Contract sprayers and larger farms treat fields that are too wet, steep or tall for a tractor. They need an electric crop-spraying drone that carries a useful load of liquid, works from a pickup and can be run by one person. Between flights the operator refills it and changes its batteries in the field. At the end of the day it is hosed down and packed on the pickup's bed without tools.

It flies low over crops, follows the ground and senses obstacles. It meets dust, rain, rinse water, water-based pesticides and sun, at 0 to 40 °C. Drop size must be adjustable in flight without changing the dose.

It must run on the battery packs that customers already charge: 48 V, 20 Ah (962 Wh), 6.7 kg, 189 × 139 × 317 mm over the handle, lifted by the top. How many it carries is open.

The maker builds light machinery in metal and plastic. It has no composites shop, and final assembly is by hand with simple fixtures.

| Target or limit | Value |
|---|---|
| Volume | 4,000 a year |
| Tank | 70 L |
| Spray rate | 30 L/min in total |
| Drops at full rate, volume median | 350 µm at most |
| Mass, empty, with batteries | 60 kg at most |
| Width and length ready to fly | 3.5 m each at most |
| Plan size packed | 1.25 × 1.5 m at most |
| Hover from a full tank | 5 min at least |
| Peak lift over take-off weight | 1.5 at least |
| Hard landing, full tank | 3 g on level ground |
| Hand force when packing | 150 N at most |
| Factory cost without batteries | US$ 5,000 at most |

---

**What the load asks of the rotors**

I aim for 54 kg empty. With 70 kg of liquid the drone takes off at 124 kg, or 1,216 N. Width is limited, so disc area decides the hover power. At 3.5 m, six rotors in a ring could be 1.15 m across (6.2 m² in all), but four in a square could be 1.72 m (9.3 m²). Hover power falls with the root of the area, so six would need about 22 % more, as well as two more motors and controllers. I take four. The price is that the aircraft cannot fly on after losing one. So the flight computer must keep it further from the operator, roads and houses than a fall could reach; that distance has to be worked out.

Rotors of 1,524 mm on 1,590 mm centres span about 3.1 m. Each carries 304 N in hover. The blades are pitched for 540 N at 2,000 rpm, so the peak lift is 2,160 / 1,216 = 1.78 times the weight. Hover then needs 2,000 × √(304/540) = 1,500 rpm.

**Two packs, not one or three**

I allow 85 A for each motor in a loaded hover: 340 A × 48 V = 16.3 kW. One pack, used to 85 %, would last about 3 minutes. Two give 1,635 Wh. Less 47 Wh for spraying, that is 5.8 minutes. A third would bring the empty mass to 60.7 kg. The two slide in from above, one before and one behind the middle, and plug into sockets on two copper busbars.

**Turning the rotors directly**

Peak torque is 41 N·m. In hover it scales to 41 × 304/540 = 23 N·m, against the motor's rated 26. A bought 136 × 27 mm outrunner stator and magnet ring do this without a gearbox. They go into a die-cast base and bell, turned where bearings, stator and magnets sit. Two 6003 bearings carry the shaft. The motor's peak is also 41 N·m, so it has nothing left beyond the 540 N.

The blades are injection-moulded in glass-filled nylon, four of each hand. Each pivots between two 8 mm aluminium plates, so that a pair can be laid together for packing.

**Arms that pack small**

Arms that come off would mean unplugging 85 A wiring every day, so they fold. A hinge close to the body, 60 mm out from the arm's root, would carry 540 N × 0.83 m = 448 N·m. I put it 528 mm inboard of the motor, where it sees 285 N·m.

The tubes are 50 × 1.5 mm. Bending is worst in the inner one, at the mouth of its root clamp: 540 N × 850 mm / 2,690 mm³ = 171 MPa. 7075-T6 yields at about 500 MPa; fatigue at the clamp's mouth has still to be worked out. All eight weigh about 2.6 kg. Composite might halve this, but the maker would have to buy it in, and the mass limit does not need it. The cost aim settles it for aluminium.

Two investment-cast sleeves meet on flat faces 84 mm tall, with a 10 mm pin on one side and a cam lever on the other. Spring washers keep 3.4 kN on the latch. If the faces bear on the tube's axis, the pin adds 3.4 × 51/43 = 4.0 kN, and the joint opens at 7.4 kN × 42 mm = 312 N·m. That is only 9 % above the peak, before the rotor's 41 N·m of drag torque is counted, so this joint is tested first. On the rear arms that torque works against the latch, and the joint opens at (7.4 − 41/43) kN × 42 mm = 271 N·m, below the peak. Taller faces are needed, at some cost in mass. The lever goes 10° past centre, and a sprung pin locks it. Left and right joints use the same pieces turned over, which saves a second set of tools.

**A frame that is mostly clamps**

Two 3 mm laser-cut decks stand 72 mm apart, with extruded arm clamps between them. At peak thrust an arm's root sees 540 N × 0.89 m = 481 N·m. Over the 56 mm between bolt rows that is 8.6 kN, or 4.3 kN for each M6. Faces cut at an angle on the clamps give the arms their 3° rise.

**Carrying 70 L to the ground**

Slung from the decks, the liquid would load thin sheet at every landing. Instead, the tank rests on two braces between the legs, so its weight goes straight to the feet. At 3 g each foot takes 124 × 9.81 × 3/4 = 912 N, 220 mm outside the leg's upper part. That puts 201 N·m / 1,268 mm³ = 158 MPa into a 35 × 1.5 mm tube. Die-cast beams take the legs' moment to the arm roots.

The tank is rotomoulded HDPE, 4 mm thick, with a well for the batteries. Blow-moulding tools cost too much at 4,000 a year, and two thermoformed halves would leave a long weld under load. Threaded necks and blind inserts are moulded in.

**Dose and drop size set apart**

With pressure nozzles, drop size changes with flow. A spinning cup sets it by speed, so each side has a pump for the dose and a cup for the drops.

Each pump moves 5.9 mL a turn with a six-vane rubber impeller. That is 17.7 L/min at 3,000 rpm, or 15 after 15 % slip. At 2 bar the pressure takes 0.2 N/mm² × 5,900 mm³ / 2π = 0.19 N·m. The motor's 0.5 N·m leaves the rest for vane friction.

A 62 mm cup at 11,000 rpm has a rim speed of 35.7 m/s. Throwing 0.25 kg/s takes 0.25 × 35.7² = 319 W, or 0.28 N·m, and its motor gives 0.3. For finer drops it reaches 16,000 rpm, at half the flow; at the full rate, drops can only be set coarser. The cups hang on lances under the rear motors, in the downwash. Their die-cast heads also cool the cups' motors.

**Bought parts, cables and hoses**

Motors' active parts, batteries, radars, camera, flight computer, meters, fittings, bearings and screws are bought. Two 16 mm² wires and a signal cable run inside each arm, with slack at the fold. Each controller sits on its arm near the motor, so the three phase wires stay short. Nose and tail electronics lie under moulded covers, whose rubber seals grip the cables. Delivery hoses run outside the rear arms and down the lances.

**Building and servicing it**

The lower deck is fitted first with busbars, sockets and boards. Finished arms are laid in their clamps and connected, then the upper deck closes them in. Tank, legs and pumps form a module that bolts on from below. Covers, blades and packs come last.

Eight of the module's twelve screws also clamp the arm roots, so the arms must be retightened after it has been off. The sump's ring turns alone, so its plate and strainer come out with the hoses on.

**Check against the brief**

- Volume: castings, mouldings and extrusions suit 4,000 a year.
- Tank: about 70 L up to the necks, with almost nothing to spare. To be tested by filling.
- Spray rate: 2 × 15 = 30 L/min by calculation. The slip is assumed and leaves nothing for wear, so the pumps must be enlarged unless tests with worn impellers still give 30.
- Drops: estimated at 270 µm at full rate. To be tested.
- Empty mass: 54 kg, an estimate. To be weighed.
- Width and length: met, about 3.1 m each.
- Packed size: met, about 1.11 × 1.31 m. Pins and levers need no tools, but straps for the folded arms aren't in the model yet.
- Hover: 5.8 min by calculation. To be tested with aged packs, which each give 170 A.
- Lift: the rotors give 1.78 by calculation. All four at peak draw 4 × 41 N·m × 209 rad/s / 48 V = 714 A before losses, while the two battery sockets are rated for 250 A each and each controller's plugs for 150 A, so this is for seconds only, and even that isn't shown. At 1.5 times the weight each battery socket still takes about 278 A before losses. Stronger sockets and plugs must be fitted. To be tested with the real packs.
- Landing: the legs' 158 MPa is below the 276 MPa at which 6061-T6 yields. Beams, braces and feet are to be drop-tested.
- Hand force: about 144 N near the end of the latch lever, 90 mm out, with friction of 0.15, and more if it is held further in: 162 N at 80 mm, which misses the limit. The lever must be longer. To be tested with dirty joints. Lifting the drone onto the bed misses the limit: without packs it weighs (54 − 2 × 6.7) × 9.81 = 398 N. A hand-cranked hoist for the pickup must come with it, since on any but a very long ramp the level sensor would strike the edge of the bed.
- Cost: not costed, which must be done before release. Aluminium tubes, a rotomoulded tank and unhanded joints serve it.
- Washing and weather: not shown. The electronics have seals, but the busbars are bare between unsealed decks and must be coated. Water jets, pesticide, sun and 40 °C are to be tested.
- Sensing: one radar looks ahead and one down. How much the tank hides from the lower one has to be worked out.

Weak spots remain. In fast loaded flight the blade roots work close to the fatigue limit of the nylon, so blades are replaced by hours flown. A thrown blade could hurt someone, so the roots must be thickened until fatigue tests show a margin. The level sensor hangs about 50 mm above the ground, which is little over stubble, so it needs a guard or a higher seat. The tank has no baffles; they must be added unless the flight computer is shown to master the sloshing.

None of these changes is in the model that follows yet, and all hold up its release:

1. Size the fold joint anew and load it.
2. Mould and test new blades.
3. Set and try the flight limits.
4. Try loading by one person.

design.py (build123d, millimetres) builds the pieces and their assembly, and ends with product, the parts list, where each made piece names the folder of its shop programs. Its other words: bodies: what moves as one, the first standing still; joins: how the copies of a body hold; joints: a tree, each at 0 in the pose drawn; stops: copies that meet at the end of a range; order: each copy with the way it comes from, and how far; show: about six seconds of the product at work; bends: pressed aside as the other moves; carries: the load of its use; yearly: how many are made in a year; spec: the ratings, loads, sizes and flows of such a product; drives: what moves each axis; tools: tool points with their payload; balances: it walks, flies, swims or balances; harnesses: wires and cables with their ends, holds and runs, cut to length. Part 1 of 4:

FILE: design.py
"""A 70 L crop-spraying quadcopter with folding arms. The nose points to -y."""
import math
from collections import namedtuple
from functools import cache

from build123d import *


# Arms
ROOT_X, ROOT_Y, ROOT_Z = 124, 212, 573
ARM_SWEEP, ARM_RISE = 41, 3
FOLD_AT, MOTOR_AT = 362, 890
TUBE_D, TUBE_WALL = 50, 1.5
TUBE_PAST_MOTOR = 87
BUNG_AT, END_BUNG_AT, BUNG_L = (28, 590), 856, 12
GROMMET_HOLE, GROMMET_GROOVE, TUBE_GROMMET_X = 10, 3, -62
SEAL_T, SEAL_GAP, GLAND_T, GLAND_BITE = 1.6, 1.3, 6, 0.4  # rim seals, free and squeezed; their cable walls
SLIT = 3
TAPPING_PILOT = 3.2  # for ST3.9 screws in tube walls

# Centre frame
DECK_T, DECK_GAP = 3, 72
DECK_BREAK = 0.3  # both edges of the outline
FLOOR_Z, CEILING_Z = ROOT_Z - DECK_GAP / 2, ROOT_Z + DECK_GAP / 2
BELLY_Z, ROOF_Z = FLOOR_Z - DECK_T, CEILING_Z + DECK_T
DECK_SIDE = [(146, 174, 20), (181, 208, 8), (128, 268, 6)]
NOSE_EDGE = [(122, -424, 10)]
TAIL_EDGE = [(122, 280, 10), (122, 345, 20), (92, 388, 20)]
CLAMP_L, CLAMP_W, CLAMP_SPLIT = 80, 77, 1
CLAMP_BOLTS = (28, 32)
RAIL_L, RAIL_X, RAIL_FLANGE, RAIL_T = 316, 145, 17, 4
RAIL_SCREW_X, RAIL_SCREW_Y = 136, (40, 104)
BATTERY = (189, 139, 275)
BATTERY_Y, BATTERY_Z, BATTERY_HANDLE = 72, 381, 42
GUIDE, GUIDE_WALL, GUIDE_SCREW_X = (196, 290, 80), 2, 106
STIRRUP_W, STIRRUP_L, STIRRUP_T, STIRRUP_R = 193, 84, 2, 2.5
STIRRUP_WINDOW, STIRRUP_WINDOW_Z = (110, 44, 10), 80
BAR_W, BAR_T, BAR_STUD, BAR_X, CLINCH_HOLE = 16, 3, 10, 109, 6.4
PLUS_POST, MINUS_POST = 30, 12  # the plus bar and its lugs stand 15 clear above the minus bar
PLUS_TOP, MINUS_TOP = FLOOR_Z + PLUS_POST + BAR_T, FLOOR_Z + MINUS_POST + BAR_T
PLUS_Y, MINUS_Y, PLUS_LUG_X, MINUS_LUG_X, SOCKET_FOOT_X = 157, 181, 58, 52, 32
SOCKET, SOCKET_Y, SOCKET_FOOT_T, FUSE_TAB, LUG_T = (44, 40, 74), 170, 3, 0.8, 1.5

# Nose and tail
COVER_WALL, COVER_FROM, COVER_SCREW_X, COVER_TAB = 2.2, 272, 112, 2.5
NOSE_BAR, NOSE_BAR_W, NOSE_BAR_TOE, NOSE_BAR_SCREWS = (-27, 143), 15, 5, (48, 133)
HOOD_L, HOOD_TIP_W, HOOD_CROWN = 150, 196, (94, 88, 60)
TAIL_L, TAIL_TIP_W, TAIL_CROWN, TAIL_SCREW_Y = 112, 180, (98, 92, 66), (25, 62)
RADAR, RADAR_Y, RADAR_Z = (240, 100, 68), -424, 540
RADAR_SCREW_X, ANGLE_L, ANGLE_LEG, ANGLE_T = (30, 80), 190, 25, 4
TERRAIN_AT, CAMERA_PORT, SENSOR_SCREW = (-66, -364), (70, -368), 17
CAMERA_Z, CAMERA_PLATE = 468, (46, 3)
COMPUTER, COMPUTER_Y, COMPUTER_SCREW_X, COMPUTER_FOOT = (84, 52, 32), -378, 48, 3.3
BOARD, BOARD_Y, BOARD_POST, BOARD_SCREWS = (150, 54, 1.6), 311, 8, (70, 22)
BOARD_CORNER = 3
INNER_SOCKETS = {"J1": (-3.6, -6), "J4": (-31, -6), "J5": (23, -6)}  # pin 1 on the board
NOSE_SOCKETS = INNER_SOCKETS | {"J2": (41, -6), "J3": (-47, -6), "J6": (41, 20), "J7": (55, 20), "J8": (-60, 20)}
TAIL_SOCKETS = INNER_SOCKETS | {"J2": (-47, -6), "J3": (41, -6), "J6": (-27, 21), "J7": (24, 21), "J8": (-46, 20), "J9": (42, 20), "J10": (55, 20), "J11": (-15.1, 9), "J12": (10.9, 9)}
LINK_NETS, COMPUTER_NETS = "MCANH MCANL THR3 THR4 CANH CANL GND", "+12V MCANH MCANL THR1 THR2 THR3 THR4 CANH CANL GND"
CABLE_WAY, GLAND_Z, RADAR_LEAD = (56, 60), 50, (56, 16)  # half width and height; the holes' height; x and height
ATOMIZER_CABLE_D = 6
INNER_GLANDS = {"link": (-25, 4.2), "battery": (25, 3), "arm -1": (-44, 3.2), "arm 1": (44, 3.2)}  # x and diameter
NOSE_GLANDS = INNER_GLANDS | {"minus": (-4, 3.6), "plus": (4, 3.6), "aerials -1": (-13, 3.7), "aerials 1": (13, 3.7)}
TAIL_GLANDS = INNER_GLANDS | {"minus": (-4, 4.5), "plus": (4, 4.5), "atomizer -1": (-13, ATOMIZER_CABLE_D), "atomizer 1": (13, ATOMIZER_CABLE_D)}
BOW_D, BOW_X, BOW_Y, BOW_H, BOW_REACH, BOW_R = 12, 66, -252, 115, 115, 24
ANTENNA_X, FRONT_POST_Y, REAR_POST_Y, WHIP_Y = 121, -223, 138, 230
POST_D, POST_TIP_D, POST_H = 38, 24, 138

# Fold joint
PIN_Y, KNUCKLE_R, KNUCKLE_H, KNUCKLE_GAP = 43, 11, 80, 44
FLANGE_T, SLEEVE_D, FORK_L, SOCKET_L, CABLE_BORE = 7, 59.6, 85, 70, 44
EAR_X, EAR_W, EAR_GAP = 30, 32, 5
THRUST_D, THRUST_H, THRUST_STOCK, BUSH_FLANGE, KNUCKLE_PLAY = 18, 0.8, 0.6, 1, 0.2  # the hinge's milled faces
SOCKET_KNUCKLE = KNUCKLE_GAP - 2 * BUSH_FLANGE - KNUCKLE_PLAY
LATCH_Y, CATCH_T, SWIVEL_AT = -51, 16, 17
CAM_PLATE, CAM_PLATE_Y, CAM_PLATE_SCREWS = (25, 19, 2), -46, [(-7.7, -41.3), (7.7, -41.3)]
SWIVEL_BORE, SWIVEL_L, SWIVEL_SEAT, CHEEK_GAP, TRUNNION_BORE = 14, 30, 4.7, 15, 12
LINK_SPRING_FREE, LINK_SPRING_FITTED = 8, 7.2  # four DIN 6796 washers in series pull the link with 3.4 kN
LINK_PLAY = 2  # with the lever open, the link slides so far through its swivel
CAM_R, CAM_THROW, CAM_PAST, LEVER_W, HANDLE_W, LINK_SLOT = 13, 3, 10, 22, 12, 7
TRUNNION_AT = CATCH_T + CAM_PLATE[2] + CAM_R + CAM_THROW * math.cos(math.radians(CAM_PAST))
HEEL_X, HEEL_W, SAFETY_Y, SAFETY_EAR, SAFETY_STROKE = -40, 11, 10, (15, 21.5), 5
LOCK_SCREW_AT, LOCK_R = 45, 31  # an M5 x 8 passes the tube's wall by 0.5
FOLD_ANGLES, STOWED_ANGLES, LEVER_OPEN = (153, 153, 133, 148), (130, 130, 133, 148), 115

# Motor, heights above the arm's axis
MOUNT_L, MOUNT_TOP, MOUNT_FLANGE, MOUNT_BOTTOM, MOUNT_EAR = 60, 58, 5, -45, 14
MOTOR_SCREWS, HANGER_Y, PINCH_AT = (14, 41), 8.5, (18, -31)
CAP_D, CAP_L = 66, 57
CAP_ROOT_R = 0.6  # at its ribs; more would sink the skin over them
BASE_D, HUB_H, BEARING_D, BEARING_W, SPACER_L, SHAFT_D = 140, 52, 35, 10, 28, 17  # 6003-2RS bearings
DRAIN_D, DRAIN_R, DRAIN_ANGLE = 5, 42, 38  # a drain in each pocket of the base, beside the mount's flange
STATOR_D, STATOR_BORE, STATOR_H, STATOR_Z, PHASE_X, LEAD_OUT = 136, 100, 27, 74, -59, (7.6, 26, 9)  # the lead-out's depth, width and pitch
RING_D, RING_H, RING_Z = 147, 33, 71
BELL_D, BELL_Z, BELL_H, HUB_Z, HUB_CIRCLE, SPIGOT_D = 153, 66, 58, 142, 44, 22
PLATE_T, PLATE_W, PIVOT_X, ROOT_R, ROOT_T, DRAG_T = 8, 54, 48, 20, 14, 1
ROTOR_D = 1524
ROTOR_PITCH = 690  # 540 N at 2,000 rpm
BLADE_ROWS = [(36, 30, 5.8), (58, 70, 5.8), (100, 68, 5.4), (150, 88, 5.8), (220, 104, 5.8), (320, 100, 5.8), (440, 88, 5.8), (560, 72, 5.6), (670, 56, 4.6), (730, 42, 3.8), (762, 20, 2)]  # radius, chord, thickness
AEROFOIL = [(0, 0), (0.08, 0.75), (0.25, 0.96), (0.5, 0.85), (0.75, 0.16), (0.92, 0.02), (1, 0)]  # shares of chord and thickness
ROOT_WEB, ROOT_GROOVE = 5, (9.4, 17.6)
BLADE_CONE = 3  # moulded at the angle at which lift and centrifugal pull balance
BLADE_HEADINGS = (247, 178, 245, 287)
ROTOR_HANDS = (-1, 1, 1, -1)

# Motor controller
ESC_AT, ESC_L, ESC_W, ESC_H, ESC_CORNER = -172, 170, 80, 37, 7
TRAY_Z, TRAY_T, STRAP_AT = 29.5, 2.5, (ESC_L / 2 - ESC_CORNER, ESC_W / 2 - ESC_CORNER)
TRAY_ROOT_R = 1  # inside its saddles and skirts
ESC_BOARD, ESC_BOARD_Z, ESC_BOARD_SCREWS, ESC_TACK_SCREW = (136, 72, 2), 35.5, [(x, y) for x in (-4, 52) for y in (-31.5, 31.5)], (-63.5, 0)
ESC_PORT, ESC_PORT_X, ESC_SIGNAL_X = (42, 20), -35, -49
ESC_SUPPLY, ESC_PHASES, ESC_TERMINAL_HOLE = [(-24, 0), (-38, 0)], [(56, y) for y in (-14, 0, 14)], 6.2
PHASE_TERMINAL, SUPPLY_SOCKET_L, PHASE_WIRE_D = (12, 8), 14, 7.6
THERMAL_PAD, THERMAL_PAD_X = (42, 66, 1.1), 22  # squeezed from 1.5
LID_Z, ESC_BOARD_TOP = TRAY_Z + SEAL_GAP, ESC_BOARD_Z + ESC_BOARD[2]
PHASE_TOP = ESC_BOARD_TOP + PHASE_TERMINAL[1]
PHASE_Z = PHASE_TOP + PHASE_WIRE_D / 2

# Undercarriage
LEG_D, LEG_WALL, LEG_X, LEG_Y, KNEE_Z, KNEE_R = 35, 1.5, 131, 203, 440, 105
LEG_LEAN, LEG_SWEEP = 27.5, 49
FOOT_R, FOOT_L, FOOT_SEAT, FOOT_BORE = 17, 104, 18, 34.2
BEAM_H, BEAM_SOCKET_D = 66, 44
BEAM_SCREW_X, BEAM_BOSS, BEAM_WEB, BEAM_DRAFT, LEG_BOLTS = 50, 22, 4.4, 0.7, (16, 46)
BRACE_D, BRACE_WALL, CROSS_WALL, BRACE_COLLAR_Z, CROSS_COLLAR_Z = 20, 3, 1.5, 226, 330
COLLAR_L, COLLAR_REACH, COLLAR_W, BRACE_END = 40, 36, 27, 10
COLLAR_PINCH, COLLAR_EAR = 22.5, 12.5
SADDLE_L, SADDLE_SCREWS, SADDLE_BOLT_Y = 180, (23, 75), 22
SADDLE_T, SADDLE_SLOT, TANK_WASHER = 4, (9.6, 6.6), (12, 6.4, 1.6)  # the slots take up the scatter of the tank's shrinkage

# Tank
TANK_WALL = 4
LOBE_PLAN = [(200, -174, 300), (514, -156, 130), (514, 152, 130), (200, 168, 300)]
LOBE_FRONT = [(0, 212, 600), (560, 284), (560, 426), (245, 434, 60), (190, 460, 60)]
BELLY_FRONT = [(76, 118), (186, 212), (102, 452)]
BELLY_SIDE = [(-235, 108), (48, 108), (150, 212), (130, 470), (-280, 470), (-322, 212)]
LOBE_EDGE, BELLY_EDGE, TANK_BLEND = 26, 42, 16
WELL, WELL_Z = (212, 296), 373
FILLER_X, FILLER_D, FILLER_Z = 395, 100, 451
SUMP_Y, SUMP_D, SUMP_Z = -20, 80, 100
NECK_LIP, NECK_R, LIP_R = 11, 2, 3.5
NECK_PITCH, THREAD_H, THREAD_PLAY, THREAD_FROM, THREAD_HALF_TURNS = 6, 2.2, 0.6, 5.8, 3  # moulded buttress threads
SUMP_PORTS, SUMP_SENSOR = [(-20, 8), (20, 8)], (0, -18)
CAP_DEPTH, CAP_WALL = 18, 3
SUMP_PLATE, SUMP_RING_BORE = (75.5, 4), 68
INSERT_D, INSERT_L, INSERT_END_R = 15, 16, 4
GASKET_T, CAP_LIFT, VENT_D = 3, 2.4, 16

# Pumps and lances
SPRAY_FLOW = 15  # litres a minute through each pump and its atomizer
PUMP_X, PUMP_DROP, PUMP_MOTOR_D, PUMP_CLAMP_X, PUMP_CLAMP_L, METER_PAD = 24, 57, 63, 88, 54, 42
CHAMBER_D, CHAMBER_W, PUMP_BACK, PORT_ANGLE, PORT_R, PUMP_SCREW_R = 36, 30, 21, 45, 34, 26.5  # 6 cm3 a turn: the cam squeezes 1 cm3 out of each of the six cells
PORT_D, THROAT, PUMP_LEAN, VANES = 14.4, (13, 8.2), 2, 6
VANE_ROOT, VANE_NECK, VANE_BEAD, VANE_PRESS, PUMP_CAM = 4, 2.6, 3.4, 1, 2.6
LANCE_D, LANCE_WALL, LANCE_KNEE, LANCE_LEAN, LANCE_R, LANCE_DROP = 30, 1.5, 87, 9, 90, 218
LANCE_SOCKET_L, LANCE_FLOOR, LANCE_BOLTS = 52, 6, (20, 42)
HEAD_R, HEAD_L, HEAD_SEAT, HEAD_SCREW_Z, HEAD_SKIRT, HEAD_DRAFT = 22.5, 112, 86, 99, 11, 0.55
ATOMIZER_MOTOR_D, ATOMIZER_MOTOR_L, ATOMIZER_CIRCLE, CUP_SHAFT_D, CUP_FLAT = 36, 80, 25, 8, 1
LANCE_BUSH_D, LANCE_BUSH_BORE, LANCE_BUSH_L, LANCE_BUSH_LEAD = 38, LANCE_D + 0.15, HEAD_L - HEAD_SEAT, 0.8
FEED_X, FEED_D, FEED_WALL, FEED_TOP, FEED_BEND, FEED_R, FEED_SPOUT = -32.5, 8, 1, 26, 50, 16, 22.5
DISC_D, DISC_H, DISC_DROP, DISC_TEETH = 62, 14, 22, 60
LOOP_L, LOOP_W = 83, 46

X, Y, Z = Vector(1, 0, 0), Vector(0, 1, 0), Vector(0, 0, 1)
SIDES = (-1, 1)
CORNERS = [(-1, -1), (1, -1), (-1, 1), (1, 1)]
ON_FLOOR = (Align.CENTER, Align.CENTER, Align.MIN)
PITCH = {3: 0.5, 4: 0.7, 5: 0.8, 6: 1, 8: 1.25, 10: 1.5, 16: 1.5}
Drilled = namedtuple("Drilled", "at along d depth kind", defaults=["plain"])  # kind: plain, reamed, tapped or blind (tapped)


def sin(angle):
    return math.sin(math.radians(angle))


def cos(angle):
    return math.cos(math.radians(angle))


def tan(angle):
    return math.tan(math.radians(angle))


def four(x, y):
    return [(sx * x, sy * y) for sx, sy in CORNERS]


def ring_of(r, count, start=0):
    return [(r * cos(start + 360 * k / count), r * sin(start + 360 * k / count)) for k in range(count)]


def both_sides(half):
    """An outline from its right half."""
    return half + [(-p[0], *p[1:]) for p in half[::-1] if p[0]]


def inset(points, wall):
    """An anticlockwise outline moved in by a wall, with its corner radii."""
    moved = []
    for a, b, c in zip(points[-1:] + points, points, points[1:] + points[:1]):
        u, v = (Vector(b[:2]) - Vector(a[:2])).normalized(), (Vector(c[:2]) - Vector(b[:2])).normalized()
        p = Vector(b[:2]) + Z.cross(u + v) * wall / (1 + u.dot(v))
        moved.append((p.X, p.Y, *(r - math.copysign(wall, u.cross(v).Z) for r in b[2:])))
    return moved


def outline(points, plane=Plane.XY):
    """A closed sketch through (u, v) or (u, v, corner radius)."""
    if sum(a[0] * b[1] - a[1] * b[0] for a, b in zip(points, points[1:] + points[:1])) < 0:
        points = points[::-1]
    with BuildSketch(plane) as sketch:
        Polygon(*[p[:2] for p in points], align=None)
        for u, v, radius in (p for p in points if len(p) == 3):
            fillet(sketch.vertices().sort_by_distance((u, v, 0))[0], radius)
    return sketch.sketch


def pad(width, depth, radius, at=(0, 0, 0)):
    """A level sketch of a rounded rectangle."""
    with BuildSketch(Plane(origin=at)) as sketch:
        RectangleRounded(width, depth, radius)
    return sketch.sketch


def rod(at, along, d, length, mode=Mode.ADD):
    add(Solid.make_cylinder(d / 2, length, Plane(origin=at, z_dir=along)), mode=mode)


def boss(d, z0, z1, places=((0, 0),), draft=1, mode=Mode.ADD):
    """Round features of diameter d at z0 that narrow toward z1."""
    h = abs(z1 - z0)
    add([Solid.make_cone(d / 2, d / 2 - h * tan(draft), h, Plane(origin=(x, y, z0), z_dir=Z * (z1 - z0))) for x, y in places], mode=mode)


def turned(points, mode=Mode.ADD):
    """A revolve about z through (radius, z)."""
    revolve(outline(points, Plane.XZ), Axis.Z, mode=mode)


def web(points, thickness, draft=1):
    """A rib in the xz plane that thins away from z = 0."""
    reach = max(abs(p[1]) for p in points) + 1
    tip = thickness / 2 - reach * tan(draft)
    with BuildPart() as part:
        extrude(outline(points, Plane.XZ), thickness, both=True)
        extrude(outline(both_sides([(tip, -reach), (thickness / 2, 0), (tip, reach)]), Plane.YZ), 300, both=True, mode=Mode.INTERSECT)
    return part.part


def drill(holes):
    tools = []
    for hole in holes:
        mouth = Plane(origin=hole.at, z_dir=hole.along)
        tools.append(Solid.make_cylinder(hole.d / 2, hole.depth, mouth))
        if hole.kind == "blind":
            tools.append(Solid.make_cylinder((hole.d - PITCH[hole.d]) / 2, 3 * PITCH[hole.d], mouth.offset(hole.depth)))
    add(tools, mode=Mode.SUBTRACT)


def creases(shape):
    """The edges at which two faces meet at an angle."""
    sides = {}
    for face in shape.faces():
        for edge in face.edges():
            sides.setdefault(edge, []).append(face)
    return [e for e, f in sides.items() if len(f) == 2 and f[0].normal_at(e @ 0.5).get_angle(f[1].normal_at(e @ 0.5)) > 8]


def hexagon(across, z0, z1, mode=Mode.ADD):
    extrude(outline(ring_of(across / 2 / cos(30), 6), Plane.XY.offset(z0)), z1 - z0, mode=mode)


def bent(points, radius, d, wall=0):
    """Tube or rod bent through its corner points."""
    with BuildPart() as part:
        with BuildLine():
            FilletPolyline(*points, radius=radius)
        with BuildSketch(Plane(origin=points[0], z_dir=Vector(points[1]) - Vector(points[0]))):
            Circle(d / 2)
            if wall:
                Circle(d / 2 - wall, mode=Mode.SUBTRACT)
        sweep()
    return part.part


def facing(point, way):
    """The place of a screw, nut or pin whose own z points that way."""
    return Location(Plane(origin=point, z_dir=way))


def point_of(place, *xyz):
    return (place * Pos(*xyz)).position


def way_of(place, way):
    return (place * Pos(way)).position - place.position


# Places. Arms count front left, front right, rear left, rear right.
HEADINGS = [math.degrees(math.atan2(sy * sin(ARM_SWEEP), sx * cos(ARM_SWEEP))) for sx, sy in CORNERS]
ROOTS = [Pos(x, y, ROOT_Z) * Rot(Z=heading) for (x, y), heading in zip(four(ROOT_X, ROOT_Y), HEADINGS)]
ARMS = [root * Rot(Y=-ARM_RISE) for root in ROOTS]
FOLDS = [arm * Pos(FOLD_AT, 0, 0) * Rot(X=90 - 90 * sx) for arm, (sx, _) in zip(ARMS, CORNERS)]
FORKS = [fold * Rot(Y=-90) for fold in FOLDS]
SOCKETS = [fold * Rot(Y=90) for fold in FOLDS]
MOTORS = [arm * Pos(MOTOR_AT, 0, 0) for arm in ARMS]
ESCS = [motor * Pos(ESC_AT, 0, 0) for motor in MOTORS]
ROTORS = [motor * Rot(Z=blade - arm) for motor, blade, arm in zip(MOTORS, BLADE_HEADINGS, HEADINGS)]
PIVOTS = [rotor * Rot(Z=turn) * Pos(PIVOT_X, 0, HUB_Z + PLATE_T + DRAG_T + ROOT_T / 2) for rotor in ROTORS for turn in (0, 180)]
HANGERS = [motor * Pos(0, 0, MOUNT_BOTTOM) * Rot(X=180) for motor in MOTORS]
LANCE_TIP = Pos(0, 0, LANCE_KNEE) * Rot(Y=LANCE_LEAN) * Pos(0, 0, LANCE_DROP) * Rot(X=180)
HEADS = [hanger * LANCE_TIP for hanger in HANGERS[2:]]
ENDS = [Rot(Z=180), Rot(Z=0)]
POSTS = [Pos(s * ANTENNA_X, y, ROOF_Z) * Rot(Z=90 - 90 * s) for y in (FRONT_POST_Y, REAR_POST_Y) for s in SIDES]
LEGS = [Pos(sx * LEG_X, sy * LEG_Y, KNEE_Z) * Rot(Z=math.degrees(math.atan2(sy * sin(LEG_SWEEP), sx * cos(LEG_SWEEP)))) for sx, sy in CORNERS]
SHIN = (KNEE_Z - FOOT_R) / cos(LEG_LEAN)


def on_leg(leg, z, toward):
    """A place on a leg's axis at that height, its z up the leg and its x turned toward a direction."""
    up = way_of(leg, Vector(-sin(LEG_LEAN), 0, cos(LEG_LEAN)))
    return Location(Plane(origin=leg.position - up * (KNEE_Z - z) / cos(LEG_LEAN), x_dir=toward - up * up.dot(toward), z_dir=up))


COLLARS = [on_leg(leg, BRACE_COLLAR_Z, Y * -sy) for leg, (_, sy) in zip(LEGS, CORNERS)] + [on_leg(leg, CROSS_COLLAR_Z, X * -s) for leg, s in zip(LEGS[2:], SIDES)]
BRACE_PIN, CROSS_PIN = point_of(COLLARS[3], COLLAR_REACH, 0, 0), point_of(COLLARS[5], COLLAR_REACH, 0, 0)
FOOT_RAKE = math.degrees(math.asin(sin(LEG_LEAN) * sin(LEG_SWEEP)))
FEET = [on_leg(leg, FOOT_R, Y * -sy) for leg, (_, sy) in zip(LEGS, CORNERS)]
LOBE_SLOPE = math.degrees(math.atan2(LOBE_FRONT[1][1] - LOBE_FRONT[0][1], LOBE_FRONT[1][0]))
SADDLES = [end * Pos(BRACE_PIN.X, 0, BRACE_PIN.Z) * Rot(Y=-LOBE_SLOPE) * Rot(Z=-90) for end in ENDS]
SADDLE_H = (LOBE_FRONT[0][1] + BRACE_PIN.X * tan(LOBE_SLOPE) - BRACE_PIN.Z) * cos(LOBE_SLOPE) - 1
BRACES = [end * Location(Plane(origin=(BRACE_PIN.X, 0, BRACE_PIN.Z), x_dir=-Y, z_dir=way_of(COLLARS[3], Y))) for end in ENDS]
CROSS_TUBE = Location(Plane(origin=(0, CROSS_PIN.Y, CROSS_PIN.Z), x_dir=X, z_dir=way_of(COLLARS[5], Y)))
PUMP_AXIS = Pos(0, CROSS_PIN.Y, CROSS_PIN.Z - PUMP_DROP)
PUMPS = [PUMP_AXIS * Location(Plane(origin=X * s * PUMP_X, x_dir=(0, -sin(PUMP_LEAN), -cos(PUMP_LEAN)), z_dir=X * -s)) for s in SIDES]
INLETS = [pump * Rot(Z=s * PORT_ANGLE) * facing((PORT_R, 0, 0), X) for pump, s in zip(PUMPS, SIDES)]
OUTLETS = [pump * Rot(Z=-s * PORT_ANGLE) * facing((PORT_R, 0, 0), X) for pump, s in zip(PUMPS, SIDES)]
PUMP_CLAMPS = [PUMP_AXIS * Pos(s * PUMP_CLAMP_X, 0, 0) for s in SIDES]
METERS = [clamp * Pos(0, -METER_PAD, 0) for clamp in PUMP_CLAMPS]
FILLERS = [Pos(s * FILLER_X, 0, FILLER_Z) for s in SIDES]
SUMP = Pos(0, SUMP_Y, SUMP_Z) * Rot(Y=180)


# Centre frame

RAIL_SCREWS = [p for y in RAIL_SCREW_Y for p in four(RAIL_SCREW_X, y)]
CRADLE_BOLTS, OUTER_BOLTS = ([tuple(point_of(root, x, s * CLAMP_BOLTS[1], 0))[:2] for root in ROOTS for s in SIDES] for x in (-CLAMP_BOLTS[0], CLAMP_BOLTS[0]))
DECK_BOLTS = CRADLE_BOLTS + OUTER_BOLTS
CRADLE_SCREWS = four(BEAM_SCREW_X, CRADLE_BOLTS[-1][1])
NOSE_BOLTS = sorted(sorted(OUTER_BOLTS, key=lambda p: p[1])[:2])
ROOT_BOLTS = [p for p in OUTER_BOLTS if p not in NOSE_BOLTS]
LUGS = four(PLUS_LUG_X, PLUS_Y) + four(MINUS_LUG_X, MINUS_Y)
NOSE_BARS = [Pos(*p, BELLY_Z - NOSE_BAR_W / 2) * Rot(Z=-90 - s * NOSE_BAR_TOE) for p, s in zip(NOSE_BOLTS, SIDES)]
PLUS_POSTS = [(-SOCKET_FOOT_X, -PLUS_Y), (SOCKET_FOOT_X, PLUS_Y), (BAR_X, 0)]
MINUS_POSTS = [(SOCKET_FOOT_X, -MINUS_Y), (-SOCKET_FOOT_X, MINUS_Y), (-BAR_X, 0)]
BOARD_POSTS = [(x, s * BOARD_Y + y) for s in SIDES for x, y in four(*BOARD_SCREWS)]
HOOD_SCREWS = [tuple(point_of(bar, x, 0, 0))[:2] for x in NOSE_BAR_SCREWS for bar in NOSE_BARS]
COVER_SCREWS = [(s * COVER_SCREW_X, COVER_FROM + y) for y in TAIL_SCREW_Y for s in SIDES]
SENSOR_SCREWS = [(TERRAIN_AT[0], TERRAIN_AT[1] + s * SENSOR_SCREW) for s in SIDES]
ANGLE_SCREWS = [(s * x, RADAR_Y + 14) for x in RADAR_SCREW_X for s in SIDES]
BOW_FEET = [(s * BOW_X, BOW_Y) for s in SIDES]
SPRAY_PORTS = [(s * 40, BOARD_Y + 47) for s in SIDES]


def deck_side():
    return [(x, -y, r) for x, y, r in DECK_SIDE[::-1]] + DECK_SIDE


def lower_deck_blank():
    with BuildSketch() as blank:
        add(outline(both_sides(NOSE_EDGE + deck_side() + TAIL_EDGE)))
        RectangleRounded(GUIDE[0] + 0.4, GUIDE[1] + 0.4, 9, mode=Mode.SUBTRACT)
        for d, places in ((6.6, DECK_BOLTS + CRADLE_SCREWS), (4.5, RAIL_SCREWS + SENSOR_SCREWS + ANGLE_SCREWS + HOOD_SCREWS), (5.5, BOW_FEET + PLUS_POSTS + MINUS_POSTS),
                          (16, [TERRAIN_AT]), (GROMMET_HOLE, [CAMERA_PORT]), (22, SPRAY_PORTS)):
            with Locations(places):
                Circle(d / 2, mode=Mode.SUBTRACT)
    return blank.sketch


LOWER_DECK_HOLES = [Drilled((x, y, DECK_T), -Z, 3, DECK_T, "tapped") for x, y in BOARD_POSTS + COVER_SCREWS + [(s * COMPUTER_SCREW_X, COMPUTER_Y) for s in SIDES]]


def deck(blank, holes):
    with BuildPart() as part:
        extrude(blank, DECK_T)
        chamfer([edge for face in part.faces().filter_by(Axis.Z) for edge in face.outer_wire().edges()], DECK_BREAK)
        drill(holes)
    return part.part


def make_lower_deck():
    return deck(lower_deck_blank(), LOWER_DECK_HOLES)


def upper_deck_blank():
    with BuildSketch() as blank:
        add(outline(both_sides(deck_side())))
        RectangleRounded(GUIDE[0] + 0.4, GUIDE[1] + 0.4, 9, mode=Mode.SUBTRACT)
        RectangleRounded(SOCKET[0] + 1, 2 * SOCKET_Y + SOCKET[1] + 1, 3, mode=Mode.SUBTRACT)
        for d, places in ((6.6, DECK_BOLTS), (4.5, RAIL_SCREWS), (12, CRADLE_SCREWS + LUGS)):
            with Locations(places):
                Circle(d / 2, mode=Mode.SUBTRACT)
    return blank.sketch


ANTENNA_STUDS = [(s * ANTENNA_X, y) for s in SIDES for y in (FRONT_POST_Y, REAR_POST_Y, WHIP_Y)]
UPPER_DECK_HOLES = [Drilled((*p, DECK_T), -Z, 6, DECK_T, "tapped") for p in ANTENNA_STUDS]
UPPER_DECK_HOLES += [Drilled((x, y, DECK_T), -Z, 3, DECK_T, "tapped") for x, y in four(GUIDE_SCREW_X, BATTERY_Y)]


def make_upper_deck():
    return deck(upper_deck_blank(), UPPER_DECK_HOLES)


def root_clamp_section():
    with BuildSketch() as section:
        Circle(TUBE_D / 2 + 4)
        with Locations([(s * CLAMP_BOLTS[1], 0) for s in SIDES]):
            RectangleRounded(CLAMP_W - 2 * CLAMP_BOLTS[1], DECK_GAP + 5, 1)
        Circle(TUBE_D / 2, mode=Mode.SUBTRACT)
        with Locations([(s * CLAMP_BOLTS[1], 17) for s in SIDES]):
            RectangleRounded(8, 27, 2, mode=Mode.SUBTRACT)
        with Locations((0, CLAMP_SPLIT / 2)):
            Rectangle(2 * CLAMP_W, DECK_GAP, align=(Align.CENTER, Align.MIN), mode=Mode.INTERSECT)
    return section.sketch


CLAMP_TOP = Rot(Y=ARM_RISE) * Pos(0, 0, DECK_GAP / 2)
ROOT_CLAMP_HOLES = [Drilled(point_of(CLAMP_TOP, x, y, 0), way_of(CLAMP_TOP, -Z), 6.6, 39) for x, y in four(*CLAMP_BOLTS)]
ROOT_CLAMP_DOWEL = [Drilled((0, 0, TUBE_D / 2 + 4), -Z, 6, 5, "reamed")]


def make_root_clamp():
    """Half a clamp; its face against the deck sets the arm's rise."""
    with BuildPart() as part:
        extrude(Plane.YZ * root_clamp_section(), CLAMP_L / 2, both=True)
        split(bisect_by=Plane(CLAMP_TOP), keep=Keep.BOTTOM)
        drill(ROOT_CLAMP_HOLES + ROOT_CLAMP_DOWEL)
    return part.part


def side_rail_section():
    h = DECK_GAP / 2
    return outline([(0, -h, 1), (RAIL_FLANGE, -h), (RAIL_FLANGE, RAIL_T - h), (2, RAIL_T - h, 2), (2, h - RAIL_T, 2), (RAIL_FLANGE, h - RAIL_T), (RAIL_FLANGE, h), (0, h, 1)])


SIDE_RAIL_HOLES = [Drilled((x, RAIL_X - RAIL_SCREW_X, z), Z * -z, 4, RAIL_T, "tapped") for y in RAIL_SCREW_Y for x, z in four(y, DECK_GAP / 2)]


def make_side_rail():
    with BuildPart() as part:
        extrude(Plane.YZ * side_rail_section(), RAIL_L / 2, both=True)
        drill(SIDE_RAIL_HOLES)
    return part.part


NOSE_BAR_HOLES = [Drilled((0, 0, NOSE_BAR_W / 2), -Z, 6.6, NOSE_BAR_W)] + [Drilled((x, 0, NOSE_BAR_W / 2), -Z, 4, 10.5, "blind") for x in NOSE_BAR_SCREWS]


def make_nose_bar():
    """Carries the deck's nose and the radar from a bolt of the arm's root."""
    with BuildPart() as part:
        with BuildSketch(Plane.YZ.offset(NOSE_BAR[0])):
            Rectangle(NOSE_BAR_W, NOSE_BAR_W)
        extrude(amount=NOSE_BAR[1] - NOSE_BAR[0])
        drill(NOSE_BAR_HOLES)
    return part.part


def make_battery_stirrup():
    """Hangs under the lower deck; z = 0 is the face that the battery stands on."""
    w, h, t, r = STIRRUP_W / 2, BELLY_Z - BATTERY_Z, STIRRUP_T, STIRRUP_R
    inside = [(w, 0, r), (w, h, r + t), (RAIL_X, h)]
    outside = [(RAIL_X, h - t), (w + t, h - t, r), (w + t, -t, r + t)]
    with BuildPart() as part:
        extrude(outline(both_sides(inside + outside), Plane.XZ), STIRRUP_L / 2, both=True)
        extrude(pad(*STIRRUP_WINDOW), -t, mode=Mode.SUBTRACT)
        extrude(Pos(0, 0, STIRRUP_WINDOW_Z) * Rot(Y=90) * pad(*STIRRUP_WINDOW), w + t, both=True, mode=Mode.SUBTRACT)
        drill([Drilled((x, y, h), -Z, 4.5, t) for x, y in four(RAIL_SCREW_X, BATTERY_Y - RAIL_SCREW_Y[0])])
    return part.part


def make_battery_guide():
    """Lies rim down: two bays that narrow away from the rim."""
    w, l, h = GUIDE
    with BuildPart() as part:
        extrude(pad(w, l, 9), h, taper=0.5)
        for x, y in four(GUIDE_SCREW_X - 4, BATTERY_Y):
            extrude(pad(22, 16, 5, (x, y, 0)), 3)
        for s in SIDES:
            extrude(pad(w - 2 * GUIDE_WALL, (l - 3 * GUIDE_WALL) / 2, 7, (0, s * BATTERY_Y, 0)), h, taper=0.5, mode=Mode.SUBTRACT)
        drill([Drilled((x, y, 0), Z, 3.4, 3) for x, y in four(GUIDE_SCREW_X, BATTERY_Y)])
    return part.part


def busbar_blank(side, leg_y, lug_x, posts):
    """A flat C: a leg across each end bay, and a spine along one side of the batteries."""
    turn_y = GUIDE[1] / 2 - 1
    leg = [(-side * (lug_x + 2), leg_y), (side * (BAR_X - (leg_y - turn_y) * tan(ARM_SWEEP)), leg_y), (side * BAR_X, turn_y)]
    path = leg + [(x, -y) for x, y in leg[::-1]]
    with BuildSketch() as blank:
        for a, b in zip(path, path[1:]):
            SlotCenterPoint((Vector(a) + Vector(b)) / 2, b, BAR_W)
        with Locations(posts):
            Circle(5.5 / 2, mode=Mode.SUBTRACT)
    return blank.sketch


PLUS_BAR, MINUS_BAR = (1, PLUS_Y, PLUS_LUG_X, PLUS_POSTS), (-1, MINUS_Y, MINUS_LUG_X, MINUS_POSTS)
PLUS_BAR_HOLES = [Drilled((x, y, BAR_T), -Z, CLINCH_HOLE, BAR_T) for x, y in four(PLUS_LUG_X, PLUS_Y)]
MINUS_BAR_HOLES = [Drilled((x, y, BAR_T), -Z, CLINCH_HOLE, BAR_T) for x, y in four(MINUS_LUG_X, MINUS_Y)]


def make_plus_busbar():
    with BuildPart() as part:
        extrude(busbar_blank(*PLUS_BAR), BAR_T)
        drill(PLUS_BAR_HOLES)
    return part.part


def make_minus_busbar():
    with BuildPart() as part:
        extrude(busbar_blank(*MINUS_BAR), BAR_T)
        drill(MINUS_BAR_HOLES)
    return part.part


def cover_plan(length, tip_w, wall):
    return outline(inset(both_sides([(103, 0, 26), (tip_w / 2, length, 32)]), wall))


def cover_body(length, tip_w, crown, wall):
    """A crowned cover from y = 0 outward, less a wall."""
    with BuildPart() as part:
        extrude(cover_plan(length, tip_w, wall), max(crown) + 10, taper=3)
        with BuildSketch(Plane.YZ):
            with BuildLine():
                arc = ThreePointArc([(y, z - wall * 1.04) for y, z in zip((-1, length / 2, length + 1), crown)])
                Polyline(arc @ 1, (length + 1, -1), (-1, -1), arc @ 0)
            make_face()
        extrude(amount=120, both=True, mode=Mode.INTERSECT)
        fillet([e for e in creases(part.part) if e.center().Z > 10], 19 - wall)
    return part.part


def notch(plane, half, height, radius, more):
    """A sketch of a notch in a cover's rim, or with more all round, of the rubber wall that fills it."""
    return outline(both_sides([(half + height * tan(4) + more, -1), (half + more, height + more, radius + more)]), plane)


def cable_way(more=0):
    return notch(Plane.XZ, *CABLE_WAY, 8, more)


def radar_notch(more=0):
    return notch(Plane.XZ.offset(-HOOD_L).shift_origin((RADAR_LEAD[0], HOOD_L, 0)), 8, RADAR_LEAD[1] + 8, 6, more)


def cover(length, tip_w, crown, screws, hole):
    """z = 0 is the rim; feet under the tabs set the squeeze of its seal."""
    feet = [(x, abs(y) - COVER_FROM) for x, y in screws]
    with BuildPart() as part:
        add(cover_body(length, tip_w, crown, 0))
        for x, y in feet[1::2]:
            extrude(pad(2 * x + 13, 16, 6, (0, y, 0)), COVER_TAB)
        boss(9, 0, -SEAL_GAP, feet)
        add(cover_body(length, tip_w, crown, COVER_WALL), mode=Mode.SUBTRACT)
        extrude(cable_way(), 12, both=True, mode=Mode.SUBTRACT)
        drill([Drilled((*p, COVER_TAB), -Z, hole, COVER_TAB + SEAL_GAP) for p in feet])
    return part.part


def make_hood():
    with BuildPart() as part:
        add(cover(HOOD_L, HOOD_TIP_W, HOOD_CROWN, HOOD_SCREWS, 4.5))
        extrude(radar_notch(), 8, both=True, mode=Mode.SUBTRACT)
    return part.part


def make_tail_cover():
    return cover(TAIL_L, TAIL_TIP_W, TAIL_CROWN, COVER_SCREWS, 3.6)


HOOD_SEAL_HOLES, TAIL_SEAL_HOLES = ([Drilled((x, GLAND_T, GLAND_Z), -Y, d, GLAND_T) for x, d in glands.values()] for glands in (NOSE_GLANDS, TAIL_GLANDS))
RADAR_GLAND_HOLES = [Drilled((RADAR_LEAD[0], HOOD_L - GLAND_T, RADAR_LEAD[1]), Y, 3.2, GLAND_T)]


def cover_seal(length, tip_w, holes):
    """A gasket under the cover's rim, in one with the wall that grips the cables."""
    with BuildPart() as part:
        extrude(Pos(0, 0, -SEAL_GAP) * cover_plan(length, tip_w, -1), SEAL_T)
        extrude(cover_plan(length, tip_w, COVER_WALL + 1.3), SEAL_T, both=True, mode=Mode.SUBTRACT)
        extrude(pad(2 * CABLE_WAY[0] + 12, GLAND_T + 1, 1, (0, (GLAND_T + 1) / 2, -SEAL_GAP)), SEAL_T)
        extrude(cable_way(GLAND_BITE), GLAND_T, Y)
        drill(holes)
    return part.part


def make_hood_seal():
    with BuildPart() as part:
        add(cover_seal(HOOD_L, HOOD_TIP_W, HOOD_SEAL_HOLES))
        extrude(pad(23, GLAND_T + 1, 1, (RADAR_LEAD[0], HOOD_L - (GLAND_T + 1) / 2, -SEAL_GAP)), SEAL_T)
        extrude(radar_notch(GLAND_BITE), GLAND_T, -Y)
        drill(RADAR_GLAND_HOLES)
    return part.part


def make_tail_seal():
    return cover_seal(TAIL_L, TAIL_TIP_W, TAIL_SEAL_HOLES)


BOW_PATH = [(-BOW_X, 0, 0), (-BOW_X, 0, BOW_H), (-BOW_X, -BOW_REACH, BOW_H), (BOW_X, -BOW_REACH, BOW_H), (BOW_X, 0, BOW_H), (BOW_X, 0, 0)]
BOW_HOLES = [Drilled((s * BOW_X, 0, 0), Z, 5, 11, "blind") for s in SIDES]
UPPER_DECK_HOLES += [Drilled((*p, DECK_T), -Z, BOW_D + 0.5, DECK_T) for p in BOW_FEET]


def make_carrying_bow():
    """Its legs pass through the upper deck and stand on the lower one."""
    with BuildPart() as part:
        add(bent(BOW_PATH, BOW_R, BOW_D))
        drill(BOW_HOLES)
    return part.part


POST_HOLES = [Drilled((POST_D / 2, 0, 6), -X, 3.4, 3)]


def antenna_post_moulding():
    r, tip = POST_D / 2, POST_TIP_D / 2
    with BuildPart() as part:
        turned([(r, 0), (r - 1, 50, 80), (tip + 1, 100, 80), (tip, POST_H, 6), (0, POST_H), (0, POST_H - 2), (tip - 2, POST_H - 2, 4), (tip - 1, 100, 80), (r - 3, 50, 80), (r - 2, 0)])
    return part.part


def make_antenna_post():
    with BuildPart() as part:
        add(antenna_post_moulding())
        drill(POST_HOLES)
    return part.part


RADAR_BRACKET_HOLES = [h for x in RADAR_SCREW_X for s in SIDES for h in (Drilled((s * x, 14, 0), Z, 4, ANGLE_T, "tapped"), Drilled((s * (x - 20), 0, 16), Y, 4.5, ANGLE_T))]


def make_radar_bracket():
    with BuildPart() as part:
        extrude(outline([(0, 0), (ANGLE_LEG, 0), (ANGLE_LEG, ANGLE_T), (ANGLE_T, ANGLE_T), (ANGLE_T, ANGLE_LEG), (0, ANGLE_LEG)], Plane.YZ), ANGLE_L / 2, both=True)
        drill(RADAR_BRACKET_HOLES)
    return part.part


RADAR_SCREWS = [(s * (x - 20), BELLY_Z - 16 - RADAR_Z) for x in RADAR_SCREW_X for s in SIDES]


def camera_bracket_blank():
    """Hangs from the radar's two inner screws, so that the camera looks out under the radar."""
    hangers = [(x, RADAR_Z + z - CAMERA_Z) for x, z in RADAR_SCREWS[:2]]
    with BuildSketch() as blank:
        add(outline(both_sides([(CAMERA_PLATE[0] / 2, -14, 6), (CAMERA_PLATE[0] / 2, hangers[0][1] + 8, 6)])))
        Circle(6, mode=Mode.SUBTRACT)
        with Locations(hangers + [(s * SENSOR_SCREW, 0) for s in SIDES]):
            Circle(4.5 / 2, mode=Mode.SUBTRACT)
    return blank.sketch


def make_camera_bracket():
    with BuildPart() as part:
        extrude(camera_bracket_blank(), CAMERA_PLATE[1])
    return part.part


def bare_board(size, screws, terminals=()):
    with BuildPart() as part:
        extrude(pad(size[0], size[1], BOARD_CORNER), size[2])
        drill([Drilled((*p, 0), Z, 3.2, size[2]) for p in screws] + [Drilled((*p, 0), Z, ESC_TERMINAL_HOLE, size[2]) for p in terminals])
    return part.part


def make_distribution_board():
    return bare_board(BOARD, four(*BOARD_SCREWS))


def make_spray_board():
    return bare_board(BOARD, four(*BOARD_SCREWS))


def make_controller_board():
    """Fitted with its transistors down: their heat goes through filled vias and a thin pad to the lid."""
    return bare_board(ESC_BOARD, ESC_BOARD_SCREWS + [ESC_TACK_SCREW], ESC_SUPPLY + ESC_PHASES)


# Arms and fold joints

def tube(d, wall, x0, x1, holes):
    with BuildPart() as part:
        with BuildSketch(Plane.YZ.offset(x0)):
            Circle(d / 2)
            Circle(d / 2 - wall, mode=Mode.SUBTRACT)
        extrude(amount=x1 - x0)
        drill(holes)
    return part.part


INNER_TUBE = (-CLAMP_L / 2, FOLD_AT - FLANGE_T)
INNER_TUBE_HOLES = [Drilled((x, 0, s * TUBE_D / 2), Z * -s, d, 3) for x, d in ((0, 6.2), (FOLD_AT - LOCK_SCREW_AT, 5.3)) for s in SIDES]
OUTER_TUBE = (FOLD_AT + FLANGE_T - MOTOR_AT, TUBE_PAST_MOTOR)
CAP_SCREW_X = TUBE_PAST_MOTOR - 35
OUTER_TUBE_HOLES = [h for s in SIDES for h in (
    Drilled((FOLD_AT + LOCK_SCREW_AT - MOTOR_AT, 0, s * TUBE_D / 2), Z * -s, 5.3, 3),
    Drilled((0, s * TUBE_D / 2, 0), Y * -s, 5.3, 3),
    Drilled((CAP_SCREW_X, s * TUBE_D / 2, 0), Y * -s, TAPPING_PILOT, 3))] + [Drilled((TUBE_GROMMET_X, 0, -TUBE_D / 2), Z, GROMMET_HOLE, 4)]


def controller_port(more, z):
    """A sketch of the slot through which the arm's plugs reach the controller."""
    with BuildSketch(Plane(origin=(ESC_PORT_X, 0, z))) as sketch:
        SlotOverall(ESC_PORT[0] + 2 * more, ESC_PORT[1] + 2 * more)
    return sketch.sketch


def make_inner_tube():
    return tube(TUBE_D, TUBE_WALL, *INNER_TUBE, INNER_TUBE_HOLES)


def make_outer_tube():
    with BuildPart() as part:
        add(tube(TUBE_D, TUBE_WALL, *OUTER_TUBE, OUTER_TUBE_HOLES))
        extrude(Pos(ESC_AT, 0, 0) * controller_port(0, 0), TUBE_D, mode=Mode.SUBTRACT)
    return part.part

def fold_sleeve(length, ear):
    """What both halves share: z = 0 is the stop face, +y the pin's side, and the clamp ears lie toward ear * x."""
    with BuildPart() as part:
        extrude(pad(KNUCKLE_H + 4, 66, 9, (0, -1.5, 0)), FLANGE_T)
        boss(SLEEVE_D, FLANGE_T, length, draft=0.75)
        boss(SLEEVE_D + 3, FLANGE_T, 32, draft=1.5)
        add(web([(ear * 20, 1), (ear * 39.5, 1), (ear * 39.4, 9), (ear * 35.5, 17), (ear * 35, length - 2, 4), (ear * 20, length - 2)], EAR_W, 0.6))
        rib = [(26, 1), (40, 1), (39.5, 13, 4), (LOCK_R, 36), (LOCK_R, LOCK_SCREW_AT + 8, 2), (26, LOCK_SCREW_AT + 8)]
        add(web([(-ear * x, *rest) for x, *rest in rib], 12))
    return part.part


def knuckle(width):
    with BuildPart() as part:
        with BuildSketch(Plane.YZ):
            with Locations((PIN_Y, 0)):
                Circle(KNUCKLE_R)
            Polygon((5, 0), (PIN_Y, 0), (PIN_Y, KNUCKLE_R), (33, 15), (18, 29), (5, 29), align=None)
        extrude(amount=width / 2, both=True)
        extrude(outline(both_sides([(41, -12), (41, 12), (27, 30)]), Plane.XZ), 60, both=True, mode=Mode.INTERSECT)
    return part.part


def core_sleeve(length, ear):
    """The cored bore, rounded where the harness bends over it and with stock for boring, and the clamp's slit."""
    turned([(0, -1), (CABLE_BORE / 2 + 5, -1), (CABLE_BORE / 2 + 5, 0), (CABLE_BORE / 2, 0, 4), (CABLE_BORE / 2, 5), (CABLE_BORE / 2 + 0.3, FLANGE_T + 0.4), (TUBE_D / 2 - 1.7, FLANGE_T + 0.4), (TUBE_D / 2 - 0.3, length), (0, length)], Mode.SUBTRACT)
    slit = both_sides([(EAR_GAP / 2 - 0.8, FLANGE_T + 12, 1), (EAR_GAP / 2, length + 1)])
    extrude(outline(slit, Plane.YZ), ear * 50, mode=Mode.SUBTRACT)


def ear_screws(length):
    return (length - 11, length - 31)


def sleeve_holes(length, ear):
    half = EAR_W / 2
    holes = [h for z in ear_screws(length) for h in (Drilled((ear * EAR_X, -half, z), Y, 5.5, half - 1), Drilled((ear * EAR_X, half, z), -Y, 5, half - 1, "tapped"))]
    return holes + [Drilled((-ear * LOCK_R, 0, LOCK_SCREW_AT), X * ear, 5, 7.5, "tapped")]


def bore_sleeve(length):
    r = TUBE_D / 2
    turned([(0, FLANGE_T), (r, FLANGE_T), (r, length - 0.8), (r + 0.8, length), (0, length)], Mode.SUBTRACT)


def thrust_pads(x0, x1, mode=Mode.ADD):
    """Round the pin on both sides, from x0 out to x1."""
    for s in SIDES:
        rod((s * x0, PIN_Y, 0), X * s, THRUST_D, x1 - x0, mode)


SAFETY_AT = (LATCH_Y + SAFETY_Y, TRUNNION_AT - HEEL_X)  # y and z on the fork


def fold_fork_casting():
    lug, lip, (y, z) = (KNUCKLE_H - KNUCKLE_GAP) / 2 - THRUST_H, CATCH_T + CAM_PLATE[2], SAFETY_AT
    catch = [(-26, 0), (LATCH_Y - 10.5, 0), (LATCH_Y - 10, lip + 1.6), (LATCH_Y - 7.8, lip + 1.6), (LATCH_Y - 5, lip), (LATCH_Y - 5, CATCH_T), (-36, CATCH_T), (-26, CATCH_T + 14)]
    with BuildPart() as part:
        add(fold_sleeve(FORK_L, -1))
        for s in SIDES:
            add(Pos(s * (KNUCKLE_H - lug) / 2, 0, 0) * knuckle(lug))
            add(Pos(s * (LINK_SLOT / 2 + 4.5), 0, 0) * Rot(Z=90) * web(catch, 9))
        extrude(outline([(16, 1), (25.5, 1), (25.2, 21), (16, 29)], Plane.YZ), KNUCKLE_GAP / 2 + 2, both=True)  # fills the wedges between lugs and sleeve
        thrust_pads(KNUCKLE_GAP / 2 - THRUST_STOCK, KNUCKLE_GAP / 2 + THRUST_H)
        extrude(outline([(-16, z - 20), (y - 8, z - 8, 7), (y - 8, z + 8, 7), (-16, z + 8)], Plane.YZ.offset(SAFETY_EAR[0])), SAFETY_EAR[1] - SAFETY_EAR[0])
        core_sleeve(FORK_L, -1)
    return part.part


FOLD_FORK_HOLES = sleeve_holes(FORK_L, -1) + [Drilled((KNUCKLE_H / 2, PIN_Y, 0), -X, 10, KNUCKLE_H, "reamed"), Drilled((SAFETY_EAR[1], *SAFETY_AT), -X, 8, SAFETY_EAR[1] - SAFETY_EAR[0], "tapped")]
FOLD_FORK_HOLES += [Drilled((*p, CATCH_T), -Z, 3, 7, "blind") for p in CAM_PLATE_SCREWS]


def make_fold_fork():
    with BuildPart() as part:
        add(fold_fork_casting())
        bore_sleeve(FORK_L)
        thrust_pads(0, KNUCKLE_GAP / 2, Mode.SUBTRACT)
        drill(FOLD_FORK_HOLES)
    return part.part


def fold_socket_casting():
    cheek = [(-24, 0), (LATCH_Y - 12, 0), (LATCH_Y - 11, SWIVEL_AT + 10, 10), (-24, SWIVEL_AT + 18)]
    with BuildPart() as part:
        add(fold_sleeve(SOCKET_L, 1))
        add(knuckle(SOCKET_KNUCKLE - 2 * THRUST_H))
        thrust_pads(SOCKET_KNUCKLE / 2 - THRUST_H, SOCKET_KNUCKLE / 2 + THRUST_STOCK)
        for s in SIDES:
            add(Pos(s * (SWIVEL_L + CHEEK_GAP) / 4, 0, 0) * Rot(Z=90) * web(cheek, (SWIVEL_L - CHEEK_GAP) / 2))
        core_sleeve(SOCKET_L, 1)
    return part.part


FOLD_SOCKET_HOLES = sleeve_holes(SOCKET_L, 1) + [Drilled((KNUCKLE_GAP / 2, PIN_Y, 0), -X, 12, KNUCKLE_GAP, "reamed"), Drilled((SWIVEL_L / 2, LATCH_Y, SWIVEL_AT), -X, SWIVEL_BORE, SWIVEL_L, "reamed")]


def make_fold_socket():
    with BuildPart() as part:
        add(fold_socket_casting())
        bore_sleeve(SOCKET_L)
        thrust_pads(SOCKET_KNUCKLE / 2, KNUCKLE_GAP / 2, Mode.SUBTRACT)
        drill(FOLD_SOCKET_HOLES)
    return part.part


def cam_plate_edge():
    x, near, far = CAM_PLATE[0] / 2, CAM_PLATE_Y + CAM_PLATE[1] / 2, CAM_PLATE_Y - CAM_PLATE[1] / 2
    return both_sides([(LINK_SLOT / 2, LATCH_Y + 4, 3), (LINK_SLOT / 2, far, 1), (x, far, 1), (x, near, 2)])


def make_cam_plate():
    """The hardened face that the cam runs on."""
    with BuildPart() as part:
        extrude(outline(cam_plate_edge()), CAM_PLATE[2])
        drill([Drilled((*p, 0), Z, 3.4, CAM_PLATE[2]) for p in CAM_PLATE_SCREWS])
    return part.part


def latch_lever_casting():
    """Shut, the cam stands past centre and the heel rests on the fork's sleeve; the heel's ramp lifts the safety pin, which drops into its hole."""
    heel = -LATCH_Y - SLEEVE_D / 2 + (SAFETY_AT[1] - HEEL_W / 2 - FLANGE_T) * tan(0.75)
    with BuildPart() as part:
        with BuildSketch():
            with Locations((CAM_THROW * cos(CAM_PAST), -CAM_THROW * sin(CAM_PAST))):
                Circle(CAM_R)
            add(outline([(0, -12), (-15, -6.8, 2), (-15, 4, 2), (0, 11)]))
        extrude(amount=LEVER_W / 2, both=True)
        extrude(outline([(-12, -7), (-30, 0, 30), (-72, 4, 20), (-95, -1, 1.4), (-96, 2.4, 1.4), (-72, 7.6, 20), (-30, 4.6), (-12, 3)]), HANDLE_W / 2, both=True)
        ramp = [(3, -HANDLE_W / 2), (heel, -HANDLE_W / 2), (heel, HANDLE_W / 2), (SAFETY_Y + 4.6, LEVER_W / 2), (3, LEVER_W / 2)]
        extrude(outline(ramp, Plane.YZ.offset(HEEL_X)), HEEL_W / 2, both=True)
    return part.part


LEVER_HOLES = [Drilled((0, 0, LEVER_W / 2), -Z, TRUNNION_BORE, LEVER_W, "reamed"), Drilled((HEEL_X, SAFETY_Y, LEVER_W / 2), -Z, 6, LEVER_W)]
LEVER_SLOT_X = -9


def make_latch_lever():
    with BuildPart() as part:
        add(latch_lever_casting())
        with Locations((LEVER_SLOT_X, 0, 0)):
            Box(30, 40, LINK_SLOT, align=(Align.MIN, Align.CENTER, Align.CENTER), mode=Mode.SUBTRACT)
        drill(LEVER_HOLES)
    return part.part


TRUNNION_D, SWIVEL_D = TRUNNION_BORE - 0.2, SWIVEL_BORE - 0.06  # the trunnion's play allows for the lever's hardening
TRUNNION_HOLES = [Drilled((TRUNNION_BORE / 2, 0, 0), -X, 6, TRUNNION_BORE, "tapped"), Drilled((0, 0, LEVER_W / 2), -Z, 4, LEVER_W / 2 - 1.5, "tapped")]
SWIVEL_HOLES = [Drilled((SWIVEL_SEAT, 0, 0), -X, 6.1, SWIVEL_SEAT + SWIVEL_BORE / 2)]


def make_trunnion():
    """The link screws into it; turning the link sets the latch's pull, and a set screw in the end locks it."""
    with BuildPart() as part:
        Cylinder(TRUNNION_D / 2, LEVER_W)
        chamfer(part.edges().filter_by(GeomType.CIRCLE), 0.5)
        drill(TRUNNION_HOLES)
    return part.part


def make_link_swivel():
    """The link is a screw that slides freely through it, and whose spring bears on this flat."""
    with BuildPart() as part:
        Cylinder(SWIVEL_D / 2, SWIVEL_L)
        chamfer(part.edges().filter_by(GeomType.CIRCLE), 0.5)
        with Locations((SWIVEL_SEAT, 0, 0)):
            Box(SWIVEL_BORE, SWIVEL_BORE, CHEEK_GAP, align=(Align.MIN, Align.CENTER, Align.CENTER), mode=Mode.SUBTRACT)
        drill(SWIVEL_HOLES)
    return part.part


def motor_mount_section():
    under = MOUNT_TOP - MOUNT_FLANGE
    with BuildSketch() as section:
        add(outline(both_sides([(MOUNT_EAR, MOUNT_BOTTOM, 2), (MOUNT_EAR, -20), (29.5, -6, 3), (29.5, 8, 10), (34, under, 2), (50, under, 1), (50, MOUNT_TOP, 1)])))
        add(outline(both_sides([(26, 8), (30.5, under, 3)])), mode=Mode.SUBTRACT)
        Circle(TUBE_D / 2 + 3.5)
        Circle(TUBE_D / 2, mode=Mode.SUBTRACT)
    return section.sketch


MOTOR_MOUNT_HOLES = [Drilled((x, y, MOUNT_TOP), -Z, 6.6, MOUNT_FLANGE) for x, y in four(*MOTOR_SCREWS)] + [Drilled((0, 0, MOUNT_TOP), -Z, 25, MOUNT_FLANGE)]
MOTOR_MOUNT_HOLES += [h for s in SIDES for h in (
    Drilled((0, s * 29.5, 0), Y * -s, 5.3, 6),
    Drilled((s * PINCH_AT[0], -MOUNT_EAR, PINCH_AT[1]), Y, 6.6, MOUNT_EAR - 1),
    Drilled((s * PINCH_AT[0], MOUNT_EAR, PINCH_AT[1]), -Y, 6, MOUNT_EAR - 1, "tapped"),
    Drilled((0, s * HANGER_Y, MOUNT_BOTTOM), Z, 4, 10, "blind"))]


def make_motor_mount():
    with BuildPart() as part:
        extrude(Plane.YZ * motor_mount_section(), MOUNT_L / 2, both=True)
        Box(MOUNT_L, SLIT, -MOUNT_BOTTOM, align=(Align.CENTER, Align.CENTER, Align.MAX), mode=Mode.SUBTRACT)
        drill(MOTOR_MOUNT_HOLES)
    return part.part


CAP_FROM = TUBE_PAST_MOTOR + 2 - CAP_L
END_CAP_HOLES = [Drilled((0, s * CAP_D / 2, CAP_SCREW_X - CAP_FROM), Y * -s, 4.5, 3) for s in SIDES]


def end_cap_rib():
    """Centres the cap on the tube; its flanks are rounded into a foot that lies in the cap's wall."""
    r = CAP_D / 2
    with BuildPart() as part:
        add(web([(TUBE_D / 2 + 2, 1), (r - 1, 1), (r - 2.2, CAP_L - 5), (r - 4, CAP_L - 1.6), (TUBE_D / 2, CAP_L - 1), (TUBE_D / 2 + 0.5, 4)], 1, -0.5))
        extrude(outline([(r - 2, 1), (r - 1.5, 1), (r - 2.5, CAP_L - 4), (r - 2.95, CAP_L - 4)], Plane.XZ), 2, both=True)
        fillet([e for e in part.edges() if e.length > CAP_L / 2 and abs(e.center().Y) < 1 and r - 3 < e.center().X < r - 2], CAP_ROOT_R)
    return part.part


def end_cap_moulding():
    r = CAP_D / 2
    with BuildPart() as part:
        turned([(r, 0), (r - 1, CAP_L, 6), (0, CAP_L), (0, CAP_L - 2), (r - 3, CAP_L - 2, 4), (r - 2, 0)])
        rib = end_cap_rib()
        add([Rot(Z=15 + 30 * k) * rib for k in range(12) if k % 6 not in (1, 4)])
    return part.part


def make_end_cap():
    with BuildPart() as part:
        add(end_cap_moulding())
        drill(END_CAP_HOLES)
    return part.part


HANGER_HOLES = [Drilled((0, s * HANGER_Y, 0), Z, 4.5, LANCE_FLOOR) for s in SIDES]
